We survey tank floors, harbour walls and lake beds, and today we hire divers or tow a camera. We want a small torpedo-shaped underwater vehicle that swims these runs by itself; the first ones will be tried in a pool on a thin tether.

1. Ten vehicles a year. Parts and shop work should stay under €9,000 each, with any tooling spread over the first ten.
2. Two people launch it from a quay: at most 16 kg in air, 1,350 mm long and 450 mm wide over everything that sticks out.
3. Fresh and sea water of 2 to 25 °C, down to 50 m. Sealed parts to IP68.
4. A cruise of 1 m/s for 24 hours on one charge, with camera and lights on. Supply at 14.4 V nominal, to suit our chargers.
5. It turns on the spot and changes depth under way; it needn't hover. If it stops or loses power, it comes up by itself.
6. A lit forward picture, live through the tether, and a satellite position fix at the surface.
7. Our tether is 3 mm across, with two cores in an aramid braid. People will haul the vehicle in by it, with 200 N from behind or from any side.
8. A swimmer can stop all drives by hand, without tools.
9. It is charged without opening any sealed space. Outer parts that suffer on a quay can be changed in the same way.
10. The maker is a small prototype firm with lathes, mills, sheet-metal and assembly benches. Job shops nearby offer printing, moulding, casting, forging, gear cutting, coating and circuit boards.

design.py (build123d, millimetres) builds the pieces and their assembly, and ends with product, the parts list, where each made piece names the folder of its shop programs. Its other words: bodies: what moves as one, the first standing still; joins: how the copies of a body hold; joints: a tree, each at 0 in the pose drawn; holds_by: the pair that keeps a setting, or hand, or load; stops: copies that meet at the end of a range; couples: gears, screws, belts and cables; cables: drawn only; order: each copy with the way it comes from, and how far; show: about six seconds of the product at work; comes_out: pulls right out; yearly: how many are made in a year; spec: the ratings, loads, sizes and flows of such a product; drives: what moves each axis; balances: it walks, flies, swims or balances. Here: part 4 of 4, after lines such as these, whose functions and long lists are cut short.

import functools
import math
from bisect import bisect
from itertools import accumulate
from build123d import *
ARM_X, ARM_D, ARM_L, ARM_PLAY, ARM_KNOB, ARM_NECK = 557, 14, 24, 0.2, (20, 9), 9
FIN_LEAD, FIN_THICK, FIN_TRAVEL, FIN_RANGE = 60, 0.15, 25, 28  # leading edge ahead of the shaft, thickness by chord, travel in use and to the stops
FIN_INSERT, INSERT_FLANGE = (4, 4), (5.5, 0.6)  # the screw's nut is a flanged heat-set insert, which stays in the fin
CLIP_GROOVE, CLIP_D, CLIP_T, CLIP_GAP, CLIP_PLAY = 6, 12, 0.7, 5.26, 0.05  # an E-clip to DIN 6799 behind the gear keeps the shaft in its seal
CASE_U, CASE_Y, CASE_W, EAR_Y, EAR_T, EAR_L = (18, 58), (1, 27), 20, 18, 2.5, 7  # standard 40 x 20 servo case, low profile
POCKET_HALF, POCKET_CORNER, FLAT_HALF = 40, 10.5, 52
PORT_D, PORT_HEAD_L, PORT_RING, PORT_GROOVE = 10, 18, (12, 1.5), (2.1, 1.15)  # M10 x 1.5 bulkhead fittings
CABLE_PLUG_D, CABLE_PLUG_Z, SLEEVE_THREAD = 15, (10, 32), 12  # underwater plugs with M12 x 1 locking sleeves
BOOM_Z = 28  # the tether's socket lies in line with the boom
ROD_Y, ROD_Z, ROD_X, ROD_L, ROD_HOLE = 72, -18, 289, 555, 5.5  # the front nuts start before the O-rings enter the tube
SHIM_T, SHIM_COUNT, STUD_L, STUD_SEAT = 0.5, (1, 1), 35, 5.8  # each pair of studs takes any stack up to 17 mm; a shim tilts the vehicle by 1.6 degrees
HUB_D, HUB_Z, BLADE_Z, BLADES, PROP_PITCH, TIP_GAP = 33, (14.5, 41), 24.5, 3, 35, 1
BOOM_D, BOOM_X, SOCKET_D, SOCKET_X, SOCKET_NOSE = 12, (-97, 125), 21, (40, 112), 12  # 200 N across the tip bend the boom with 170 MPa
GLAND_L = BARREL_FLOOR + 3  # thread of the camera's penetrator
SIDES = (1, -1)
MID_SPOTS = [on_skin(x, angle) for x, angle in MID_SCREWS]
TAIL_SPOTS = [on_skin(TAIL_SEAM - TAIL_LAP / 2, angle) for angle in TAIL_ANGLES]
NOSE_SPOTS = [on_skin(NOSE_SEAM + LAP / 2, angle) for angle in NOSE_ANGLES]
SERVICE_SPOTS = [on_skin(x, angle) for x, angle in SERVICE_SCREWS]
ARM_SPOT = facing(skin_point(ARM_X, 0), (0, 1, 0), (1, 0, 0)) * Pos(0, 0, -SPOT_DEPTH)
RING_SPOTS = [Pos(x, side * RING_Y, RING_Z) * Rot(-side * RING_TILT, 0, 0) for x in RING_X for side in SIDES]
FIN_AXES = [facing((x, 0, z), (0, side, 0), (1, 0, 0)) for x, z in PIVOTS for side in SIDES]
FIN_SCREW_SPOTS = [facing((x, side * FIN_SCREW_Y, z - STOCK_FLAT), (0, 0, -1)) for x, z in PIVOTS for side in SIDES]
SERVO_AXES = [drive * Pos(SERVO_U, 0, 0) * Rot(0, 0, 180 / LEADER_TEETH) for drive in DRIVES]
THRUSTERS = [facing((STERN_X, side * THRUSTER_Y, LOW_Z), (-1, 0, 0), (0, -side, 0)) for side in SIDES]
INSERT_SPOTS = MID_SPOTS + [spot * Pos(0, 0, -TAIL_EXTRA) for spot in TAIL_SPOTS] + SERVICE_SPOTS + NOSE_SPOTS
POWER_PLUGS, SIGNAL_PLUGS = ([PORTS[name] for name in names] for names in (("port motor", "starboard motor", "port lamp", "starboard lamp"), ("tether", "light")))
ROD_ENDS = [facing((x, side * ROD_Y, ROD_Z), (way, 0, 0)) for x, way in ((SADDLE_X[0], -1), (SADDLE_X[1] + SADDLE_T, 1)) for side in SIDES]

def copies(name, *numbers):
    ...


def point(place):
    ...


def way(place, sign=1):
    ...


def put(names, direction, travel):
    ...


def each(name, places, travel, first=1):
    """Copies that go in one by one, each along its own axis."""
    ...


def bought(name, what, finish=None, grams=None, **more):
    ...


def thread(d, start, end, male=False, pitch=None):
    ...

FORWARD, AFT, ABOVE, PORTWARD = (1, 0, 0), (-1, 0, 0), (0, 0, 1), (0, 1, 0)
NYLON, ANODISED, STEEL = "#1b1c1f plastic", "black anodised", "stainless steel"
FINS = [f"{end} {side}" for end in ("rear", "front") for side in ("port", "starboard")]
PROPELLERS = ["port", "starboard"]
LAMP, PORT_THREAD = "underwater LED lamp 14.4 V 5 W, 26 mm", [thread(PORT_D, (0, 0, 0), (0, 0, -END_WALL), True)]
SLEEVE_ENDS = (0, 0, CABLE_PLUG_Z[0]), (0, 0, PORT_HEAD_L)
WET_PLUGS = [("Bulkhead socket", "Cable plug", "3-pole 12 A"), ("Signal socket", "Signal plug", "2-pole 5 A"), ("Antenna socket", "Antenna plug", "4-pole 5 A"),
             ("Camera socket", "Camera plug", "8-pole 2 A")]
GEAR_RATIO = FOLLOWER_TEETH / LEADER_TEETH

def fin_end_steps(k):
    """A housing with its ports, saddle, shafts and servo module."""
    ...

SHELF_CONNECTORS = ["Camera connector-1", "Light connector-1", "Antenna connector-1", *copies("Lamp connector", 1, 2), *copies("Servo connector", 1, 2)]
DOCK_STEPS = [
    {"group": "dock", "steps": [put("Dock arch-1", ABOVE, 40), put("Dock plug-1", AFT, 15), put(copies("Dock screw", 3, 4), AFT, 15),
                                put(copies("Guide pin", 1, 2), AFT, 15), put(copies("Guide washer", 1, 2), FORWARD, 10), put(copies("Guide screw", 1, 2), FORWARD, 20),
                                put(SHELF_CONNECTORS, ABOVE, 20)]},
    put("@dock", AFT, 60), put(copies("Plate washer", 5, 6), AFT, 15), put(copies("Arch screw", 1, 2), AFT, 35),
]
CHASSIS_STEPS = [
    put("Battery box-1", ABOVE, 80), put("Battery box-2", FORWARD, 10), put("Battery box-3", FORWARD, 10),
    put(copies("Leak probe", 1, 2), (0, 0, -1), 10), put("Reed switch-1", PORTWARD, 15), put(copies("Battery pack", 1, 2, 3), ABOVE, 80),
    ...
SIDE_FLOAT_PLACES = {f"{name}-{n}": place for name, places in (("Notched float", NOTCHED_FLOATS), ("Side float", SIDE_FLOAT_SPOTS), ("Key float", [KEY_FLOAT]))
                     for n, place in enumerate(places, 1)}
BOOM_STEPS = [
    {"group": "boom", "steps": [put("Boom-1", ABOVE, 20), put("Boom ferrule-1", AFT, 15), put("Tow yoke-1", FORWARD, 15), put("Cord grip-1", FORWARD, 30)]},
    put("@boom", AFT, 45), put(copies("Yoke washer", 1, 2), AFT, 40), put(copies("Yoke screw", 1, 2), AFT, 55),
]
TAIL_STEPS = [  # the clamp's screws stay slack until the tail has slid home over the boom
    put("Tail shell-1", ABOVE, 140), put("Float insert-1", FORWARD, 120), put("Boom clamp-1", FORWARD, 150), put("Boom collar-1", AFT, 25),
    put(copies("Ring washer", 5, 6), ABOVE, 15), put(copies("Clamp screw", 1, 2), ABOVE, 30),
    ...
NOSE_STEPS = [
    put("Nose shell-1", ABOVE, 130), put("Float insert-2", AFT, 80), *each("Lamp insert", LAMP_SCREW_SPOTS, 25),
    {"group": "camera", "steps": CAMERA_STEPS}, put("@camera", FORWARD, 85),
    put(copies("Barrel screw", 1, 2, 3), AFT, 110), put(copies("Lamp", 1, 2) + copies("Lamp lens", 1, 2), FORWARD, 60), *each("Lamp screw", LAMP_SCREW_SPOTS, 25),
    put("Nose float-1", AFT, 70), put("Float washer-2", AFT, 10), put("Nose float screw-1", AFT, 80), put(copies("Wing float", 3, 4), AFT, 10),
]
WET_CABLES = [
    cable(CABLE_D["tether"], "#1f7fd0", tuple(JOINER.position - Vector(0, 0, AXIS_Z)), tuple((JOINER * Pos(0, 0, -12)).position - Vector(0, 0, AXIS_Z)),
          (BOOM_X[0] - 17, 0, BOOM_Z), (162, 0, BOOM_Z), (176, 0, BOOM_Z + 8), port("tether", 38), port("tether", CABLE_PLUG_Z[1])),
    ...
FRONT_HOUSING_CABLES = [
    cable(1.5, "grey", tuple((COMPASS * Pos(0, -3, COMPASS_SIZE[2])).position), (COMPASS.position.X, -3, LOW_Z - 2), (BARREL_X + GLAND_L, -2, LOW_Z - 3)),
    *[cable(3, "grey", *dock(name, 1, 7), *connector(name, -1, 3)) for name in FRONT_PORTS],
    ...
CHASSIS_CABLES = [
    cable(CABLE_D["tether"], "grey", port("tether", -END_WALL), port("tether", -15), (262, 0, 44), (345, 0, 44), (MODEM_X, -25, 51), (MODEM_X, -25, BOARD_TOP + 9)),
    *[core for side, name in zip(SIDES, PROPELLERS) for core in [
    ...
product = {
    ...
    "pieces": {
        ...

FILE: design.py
        **bought("Tether modem", "two-wire Ethernet tether interface module 5 V 2 W", "blue plastic", 28),
        **bought("Reed switch", "reed switch, normally open, 1 A, in a flat case", "black plastic", 2),
        **bought("Leak probe", "leak sensor probe 3.3 V", "yellow plastic", 1),
        **bought("Antenna", "potted GNSS receiver with patch antenna 3.3 V", "black plastic", 16),
        **bought("Status light", "potted status LED 10 mm, 3.3 V 20 mA", "white plastic", 1),
        **bought("Camera", "USB camera module 5 V 1 W with M12 lens", "black plastic", 12),
        **bought("Compass", "three-axis compass module 3.3 V, I2C", "red plastic", 1),
        **bought("Dome", "acrylic dome port 42 mm with flange", "clear", 11, material="acrylic"),
        **bought("Lamp", LAMP, ANODISED, 52),
        **bought("Lamp lens", LAMP, "clear", 2),
        **bought("Camera penetrator", "potted cable gland (penetrator) M10 with long thread, IP68", "red anodised", 11,
                 threads=[thread(PORT_D, (0, 0, 0), (0, 0, -GLAND_L), True)]),
        **{name: piece for fixed, free, poles in WET_PLUGS for name, piece in {
            **bought(fixed, f"underwater bulkhead socket M10, {poles}, keyed, IP68 to 100 m", "red anodised", 11,
                     threads=[*PORT_THREAD, thread(SLEEVE_THREAD, *SLEEVE_ENDS, True)]),
            **bought(free, f"field-wired underwater plug, {poles}, with locking sleeve and cable gland, IP68 to 100 m", "black plastic", 6,
                     threads=[thread(SLEEVE_THREAD, *SLEEVE_ENDS)])}.items()},
        **bought("Dock socket", "D-sub connector 25-pole, female, 5 A a pole", "zinc steel", 11),
        **bought("Dock plug", "D-sub connector 25-pole, male, 5 A a pole", "zinc steel", 10),
        **bought("Pack pad", "self-adhesive foam pad 100x10x2", "black rubber", 0.3, material="foam"),
        **bought("Anode", "zinc anode disc 18x5 for M4", "zinc steel", 8.5, material="zinc"),
        **bought("Float washer", "large washer ISO 7093 M5, A4", STEEL, 1.5, material="stainless steel 316"),
        **bought("Port O-ring", "ORING 12x1.5", material="rubber NBR"),
        **bought("Depth sensor", "pressure sensor 30 bar 3.3 V, M10", "red anodised", 12, threads=PORT_THREAD),
        **bought("Charge port", "bulkhead socket 2-pole 10 A with sealing cap, M10", ANODISED, 16, threads=PORT_THREAD),
        **bought("Vent valve", "pressure relief and vacuum test valve, M10", ANODISED, 14, threads=PORT_THREAD),
        **bought("Tether connector", "in-line underwater plug and socket, 2-pole, with locking sleeve and strength-member clamps for 500 N", "black rubber", 38),
        **bought("Thrust washer", "PTFE washer 9.7x16x2", "white plastic", 0.6, material="PTFE"),
        **bought("Shaft seal", "X-ring 9.25x1.78 NBR", "black rubber", 0.1, material="rubber NBR"),
        **bought("Main O-ring", "ORING 120x3", material="rubber NBR"),
        **bought("Dome O-ring", "ORING 42x1.5", material="rubber NBR"),
        **bought("Stool O-ring", "ORING 32x2.5", material="rubber NBR"),
        **bought("Key O-ring", "ORING 10x2.5", material="rubber NBR"),
        **bought("Arming magnet", "MAGNET 10x3"),
        **bought("Ring washer", "large washer ISO 7093 M6, A4", STEEL, 2.8, material="stainless steel 316"),
        **bought("Holder insert", "INSERT M3x6"),
        **bought("Deck insert", "INSERT M4x5"),
        **bought("Fin insert", "flanged heat-set insert M3 x 4, A4", STEEL, 0.3, material="stainless steel 316",
                 threads=[thread(3, (0, 0, INSERT_FLANGE[1]), (0, 0, -FIN_INSERT[1]))]),
        **bought("Shaft clip", f"DIN6799 {CLIP_GROOVE}", flexible=True),
        **{name: piece for part, what in (("Cover insert", "M3x6"), ("Shell insert", "M4x5"), ("Lamp insert", "M4x5"), ("Float insert", "M5x10"))
           for name, piece in bought(part, f"INSERT {what}", STEEL, material="stainless steel 316").items()},
        **{name: piece for part, what in (("Saddle screw", "ISO7380 M6x16"), ("Clamp screw", "ISO7380 M6x20"), ("Shell screw", "ISO7380 M4x6"),
                                          ("Mid screw", "ISO4762 M4x6"), ("Tail screw", "ISO7380 M4x8"), ("Bezel screw", "ISO10642 M2.5x12"))
           for name, piece in bought(part, what, "blackened steel", material="stainless steel 316").items()},
        **{name: piece for part, what in (
            ("Tie rod", f"ROD M5x{ROD_L}"), ("Rod washer", "ISO7089 M5"), ("Rod nut", "ISO7040 M5"), ("Fin screw", "ISO4762 M3x16"), ("Fin washer", "ISO7089 M3"),
            ("Gear screw", "ISO10642 M3x10"), ("Hub screw", "ISO7380 M3x8"), ("Leader screw", "ISO7380 M3x8"), ("Holder washer", "ISO7089 M3"),
            ("Holder screw", "ISO4762 M3x16"), ("Plate washer", "ISO7089 M4"), ("Plate screw", "ISO4762 M4x16"), ("Arch screw", "ISO4762 M4x25"),
            ("Stay screw", "ISO4762 M4x30"), ("Deck screw", "ISO7380 M4x10"), ("Guide washer", "ISO7089 M3"), ("Guide screw", "ISO4762 M3x12"),
            ("Tray screw", "TAPPING 2.9x9.5"), ("Board screw", "TAPPING 2.9x9.5"), ("Dock screw", "TAPPING 2.9x9.5"),
            ("Module screw", "TAPPING 2.2x6.5"), ("Camera screw", "TAPPING 2.2x6.5"), ("Cover screw", "ISO10642 M3x8"), ("Motor screw", "ISO4762 M3x12"),
            ("Propeller screw", "ISO4762 M3x8"), ("Barrel screw", "ISO4762 M3x12"), ("Lamp screw", "ISO4026 M4x6"), ("Trim washer", "ISO7089 M4"),
            ("Trim stud", f"ROD M4x{STUD_L}"), ("Trim nut", "ISO10511 M4"), ("Tail float screw", "ISO4762 M5x100"),
            ("Nose float screw", "ISO4762 M5x70"), ("Yoke washer", "ISO7089 M5"), ("Yoke screw", "ISO4762 M5x20"), ("Sink screw", "TAPPING 2.2x13"))
           for name, piece in bought(part, what, STEEL, material="stainless steel 316").items()},
    },
    "bodies": {
        "hull": ["Pressure tube-1"],
        **{f"{name} fin": [f"{piece}-{n}" for piece in ("Fin", "Fin shaft", "Shaft clip", "Fin screw", "Fin washer", "Fin insert", "Follower gear", "Gear screw")]
           + copies("Shaft sleeve", (n + 1) // 2) * (n % 2) for n, name in enumerate(FINS, 1)},
        **{f"{name} servo": [f"{piece}-{n}" for piece in ("Servo output", "Servo hub", "Hub screw", "Leader gear")] + copies("Leader screw", 2 * n - 1, 2 * n)
           for n, name in enumerate(FINS, 1)},
        **{f"{name} propeller": [f"Motor rotor-{n}", f"{name.capitalize()} propeller-1", *copies("Propeller screw", 2 * n - 1, 2 * n)]
           for n, name in enumerate(PROPELLERS, 1)},
        "arming key": ["Arming key-1", "Key O-ring-1", "Arming magnet-1"],
    },
    "joins": [
        *[[f"Fin bush-{n}", ("Rear housing-1", "Front housing-1")[n > 2], "press"] for n in (1, 2, 3, 4)],
        *[[f"Fin-{n}", f"Fin shaft-{n}", "clamp"] for n in (1, 2, 3, 4)],
        *[[f"Fin insert-{n}", f"Fin-{n}", "press"] for n in (1, 2, 3, 4)],
        *[[f"Holder insert-{n}", f"Servo holder-{(n + 1) // 2}", "press"] for n in (1, 2, 3, 4)],
        *[[f"Cover insert-{n}", "Mid shell-1", "press"] for n in (1, 2, 3, 4)],
        *[[f"Shell insert-{n}", ("Aft shell-1", "Fore shell-1")[spot in NOSE_SPOTS], "press"] for n, spot in enumerate(INSERT_SPOTS, 1)],
        *[[f"Deck insert-{n}", "Aft tray-1", "press"] for n in (1, 2)],
        *[[f"Lamp insert-{n}", "Nose shell-1", "press"] for n in (1, 2)],
        ["Float insert-1", "Tail shell-1", "press"], ["Float insert-2", "Nose shell-1", "press"],
        *[[f"Pack pad-{n}", f"Battery pack-{(n + 1) // 2}", "glue"] for n in range(1, 7)],
        *[[name, "Dock arch-1", "glue"] for name in SHELF_CONNECTORS],
        *[[f"Motor connector-{n}", f"Speed controller-{n}", "glue"] for n in (1, 2)],
        *[[name, "Pressure tube-1", "glue"] for name in SIDE_FLOAT_PLACES],
        *[[f"{name}-{n}", base, "glue"] for name, numbers, base in (
            ("Quarter float", (1, 2), "Rear housing-1"), ("Cheek float", (1, 2), "Front housing-1"), ("Wing float", (1, 2), "Tail float-1"),
            ("Wing float", (3, 4), "Nose float-1")) for n in numbers],
        *[[a, b, "glue"] for a, b in (
            ("Tail float-1", "Stern float-1"), ("Antenna-1", "Top cover-1"), ("Arming magnet-1", "Arming key-1"), ("Status light-1", "Fore shell-1"),
            ("Leak probe-1", "Battery box-1"), ("Leak probe-2", "Battery box-3"), ("Reed switch-1", "Battery box-2"), ("Speed controller-1", "Rear housing-1"),
            ("Speed controller-2", "Rear housing-1"), ("Compass-1", "Camera stool-1"), ("Boom collar-1", "Tail shell-1"), ("Boom ferrule-1", "Boom-1"),
            ("Thermal pad-1", "Heat sink-1"))],
        # Every machine screw in metal gets medium thread locker, which is not listed as a join
    ],
    "joints": [
        *[{"name": f"{name} fin", "type": "hinge", "on": "hull", "moves": f"{name} fin", "at": point(axis * Pos(0, 0, FLAT_HALF)), "axis": [0, 1, 0],
           "range": [-FIN_RANGE, FIN_RANGE]} for name, axis in zip(FINS, FIN_AXES)],
        *[{"name": f"{name} servo", "type": "hinge", "on": "hull", "moves": f"{name} servo", "at": point(axis * Pos(0, 0, CASE_Y[1])), "axis": [0, 1, 0]}
          for name, axis in zip(FINS, SERVO_AXES)],
        *[{"name": f"{name} propeller", "type": "hinge", "on": "hull", "moves": f"{name} propeller", "at": point(axis * Pos(0, 0, BLADE_Z)), "axis": [1, 0, 0]}
          for name, axis in zip(PROPELLERS, THRUSTERS)],
        {"name": "arming key", "type": "slide", "on": "hull", "moves": "arming key", "at": point(ARM_SPOT), "axis": list(PORTWARD), "range": [0, ARM_L + 6],
         "comes_out": True, "holds_by": ["Key O-ring-1", "Mid shell-1"]},
    ],
    "stops": [{"joint": f"{name} fin", "at": side * FIN_RANGE, "between": [f"Fin-{n}", ("Aft shell-1", "Fore shell-1")[n > 2]]}
              for n, name in enumerate(FINS, 1) for side in SIDES],
    "couples": [{"follows": f"{name} servo", "drive": f"{name} fin", "ratio": -GEAR_RATIO, "between": [f"Leader gear-{n}", f"Follower gear-{n}"]}
                for n, name in enumerate(FINS, 1)],
    "drives": [
        *[{"joint": f"{name} fin", "by": [f"Servo-{n}", f"Servo output-{n}"], "rated": 0.6, "peak": 1.9, "speed": 180} for n, name in enumerate(FINS, 1)],
        *[{"joint": f"{name} propeller", "by": [f"Motor stator-{n}", f"Motor rotor-{n}"], "rated": 0.2, "peak": 0.3, "speed": 21000}
          for n, name in enumerate(PROPELLERS, 1)],
    ],
    "balances": True,

    "cables": WET_CABLES + FRONT_HOUSING_CABLES + CHASSIS_CABLES,
    "order": [
        *fin_end_steps(0),
        put("Tray stay-1", FORWARD, 25), put(copies("Plate washer", 7, 8), FORWARD, 30), put(copies("Stay screw", 1, 2), FORWARD, 55),
        # Chassis and tube are fitted with the rear housing standing on its end, so that the stay bears no bending
        {"group": "chassis", "steps": CHASSIS_STEPS}, put("@chassis", FORWARD, 30), put(copies("Deck screw", 1, 2), ABOVE, 50), put("Pressure tube-1", FORWARD, 470),
        {"group": "front end", "steps": fin_end_steps(1) + DOCK_STEPS}, put("@front end", FORWARD, 55),
        *[put(name, (0, round(place.x_axis.direction.Y), 0), 60) for name, place in SIDE_FLOAT_PLACES.items()],
        put(copies("Tie rod", 1, 2), FORWARD, 620),
        *[{"put": [f"{piece}-{n}"], "path": [way(end, 32), [0, 30 * side, 0]]} for piece in ("Rod washer", "Rod nut") for n, (end, side) in enumerate(zip(ROD_ENDS, SIDES * 2), 1)],
        # The air leaves by the vent's hole as the hull is drawn shut; from then on only the front nuts are undone
        put("Port O-ring-11", PORTWARD, 35), put("Vent valve-1", PORTWARD, 35),
        *[put(f"{name}-{n}", (0, side, 0), 50) for name in ("Quarter float", "Cheek float") for n, side in enumerate(SIDES, 1)],
        {"group": "aft shell", "steps": [put("Aft shell-1", ABOVE, 150), *each("Shell insert", MID_SPOTS + TAIL_SPOTS + SERVICE_SPOTS, 12)]},
        put("@aft shell", AFT, 200),
        *each("Ring washer", RING_SPOTS[:2], 15), *each("Saddle screw", RING_SPOTS[:2], 25),
        {"group": "mid shell", "steps": [put("Mid shell-1", ABOVE, 160), put(copies("Cover insert", 1, 2, 3, 4), ABOVE, 12)]}, put("@mid shell", FORWARD, 580),
        *each("Mid screw", MID_SPOTS, 15),
        {"group": "cover", "steps": [put("Top cover-1", ABOVE, 20), put("Antenna-1", (0, 0, -1), 20)]}, put("@cover", ABOVE, 25),
        put(copies("Cover screw", 1, 2, 3, 4), ABOVE, 15),
        {"group": "fore shell", "steps": [put("Fore shell-1", ABOVE, 150), *each("Shell insert", NOSE_SPOTS, 12, len(INSERT_SPOTS) - len(NOSE_SPOTS) + 1), put("Status light-1", ABOVE, 15)]},
        put("@fore shell", FORWARD, 345), *each("Ring washer", RING_SPOTS[2:], 15, 3), *each("Saddle screw", RING_SPOTS[2:], 25, 3),
        *BOOM_STEPS,
        # The plugs hang on the cables of tail, nose, light and antenna, and are mated while tail and nose stand just off their laps
        *each("Cable plug", POWER_PLUGS, 35), *each("Signal plug", SIGNAL_PLUGS, 35), put(["Antenna plug-1", "Camera plug-1"], FORWARD, 35),
        {"group": "tail", "steps": TAIL_STEPS}, put("@tail", AFT, 325), *each("Tail screw", TAIL_SPOTS, 15),
        {"group": "nose", "steps": NOSE_STEPS}, put("@nose", FORWARD, 45), *each("Shell screw", NOSE_SPOTS, 15),
        *[step for n, (name, axis) in enumerate(zip(FINS, FIN_AXES), 1) for step in (
            {"group": f"{name} fin", "steps": [put(f"Fin-{n}", ABOVE, 20), put(f"Fin insert-{n}", ABOVE, 10)]}, put(f"@{name} fin", way(axis), 40))],
        *each("Fin washer", FIN_SCREW_SPOTS, 80), *each("Fin screw", FIN_SCREW_SPOTS, 80),  # each washer rides in on its screw
        put("Service hatch-1", PORTWARD, 15), *each("Shell screw", SERVICE_SPOTS, 15, len(NOSE_SPOTS) + 1), put("Tether connector-1", ABOVE, 30),
        # The key goes in last: until then the vehicle is dead
        {"group": "key", "steps": [put("Arming key-1", ABOVE, 30), put("Arming magnet-1", (0, -1, 0), 10), put("Key O-ring-1", (0, -1, 0), 25)]},
        put("@key", PORTWARD, 30),
    ],
    "show": [
        {"light": True, "move": {"port propeller": -720, "starboard propeller": 720}, "seconds": 1, "steady": True},
        *[{"move": {"front port fin": pitch + roll, "front starboard fin": pitch - roll, "rear port fin": roll - pitch, "rear starboard fin": -roll - pitch,
                    "port propeller": -720 * turns, "starboard propeller": 720 * turns}, "seconds": 1.2, "steady": True}
          for turns, (pitch, roll) in enumerate(((FIN_TRAVEL, 0), (-FIN_TRAVEL, 0), (0, 20), (0, 0)), 2)],
        {"move": {"port propeller": -2880, "starboard propeller": 4320}, "seconds": 1, "steady": True},
    ],
    "spec": {"grams": 16000, "volts": 14.4, "ip": 68,
             "loads": [{"on": "Cord grip-1", "newtons": 200, "way": list(AFT)},  # hauled in by its tether, and when snagged from above
                       {"on": "Boom-1", "newtons": 200, "way": list(ABOVE), "at": point(Pos(BOOM_X[0], 0, BOOM_Z))}]},
}
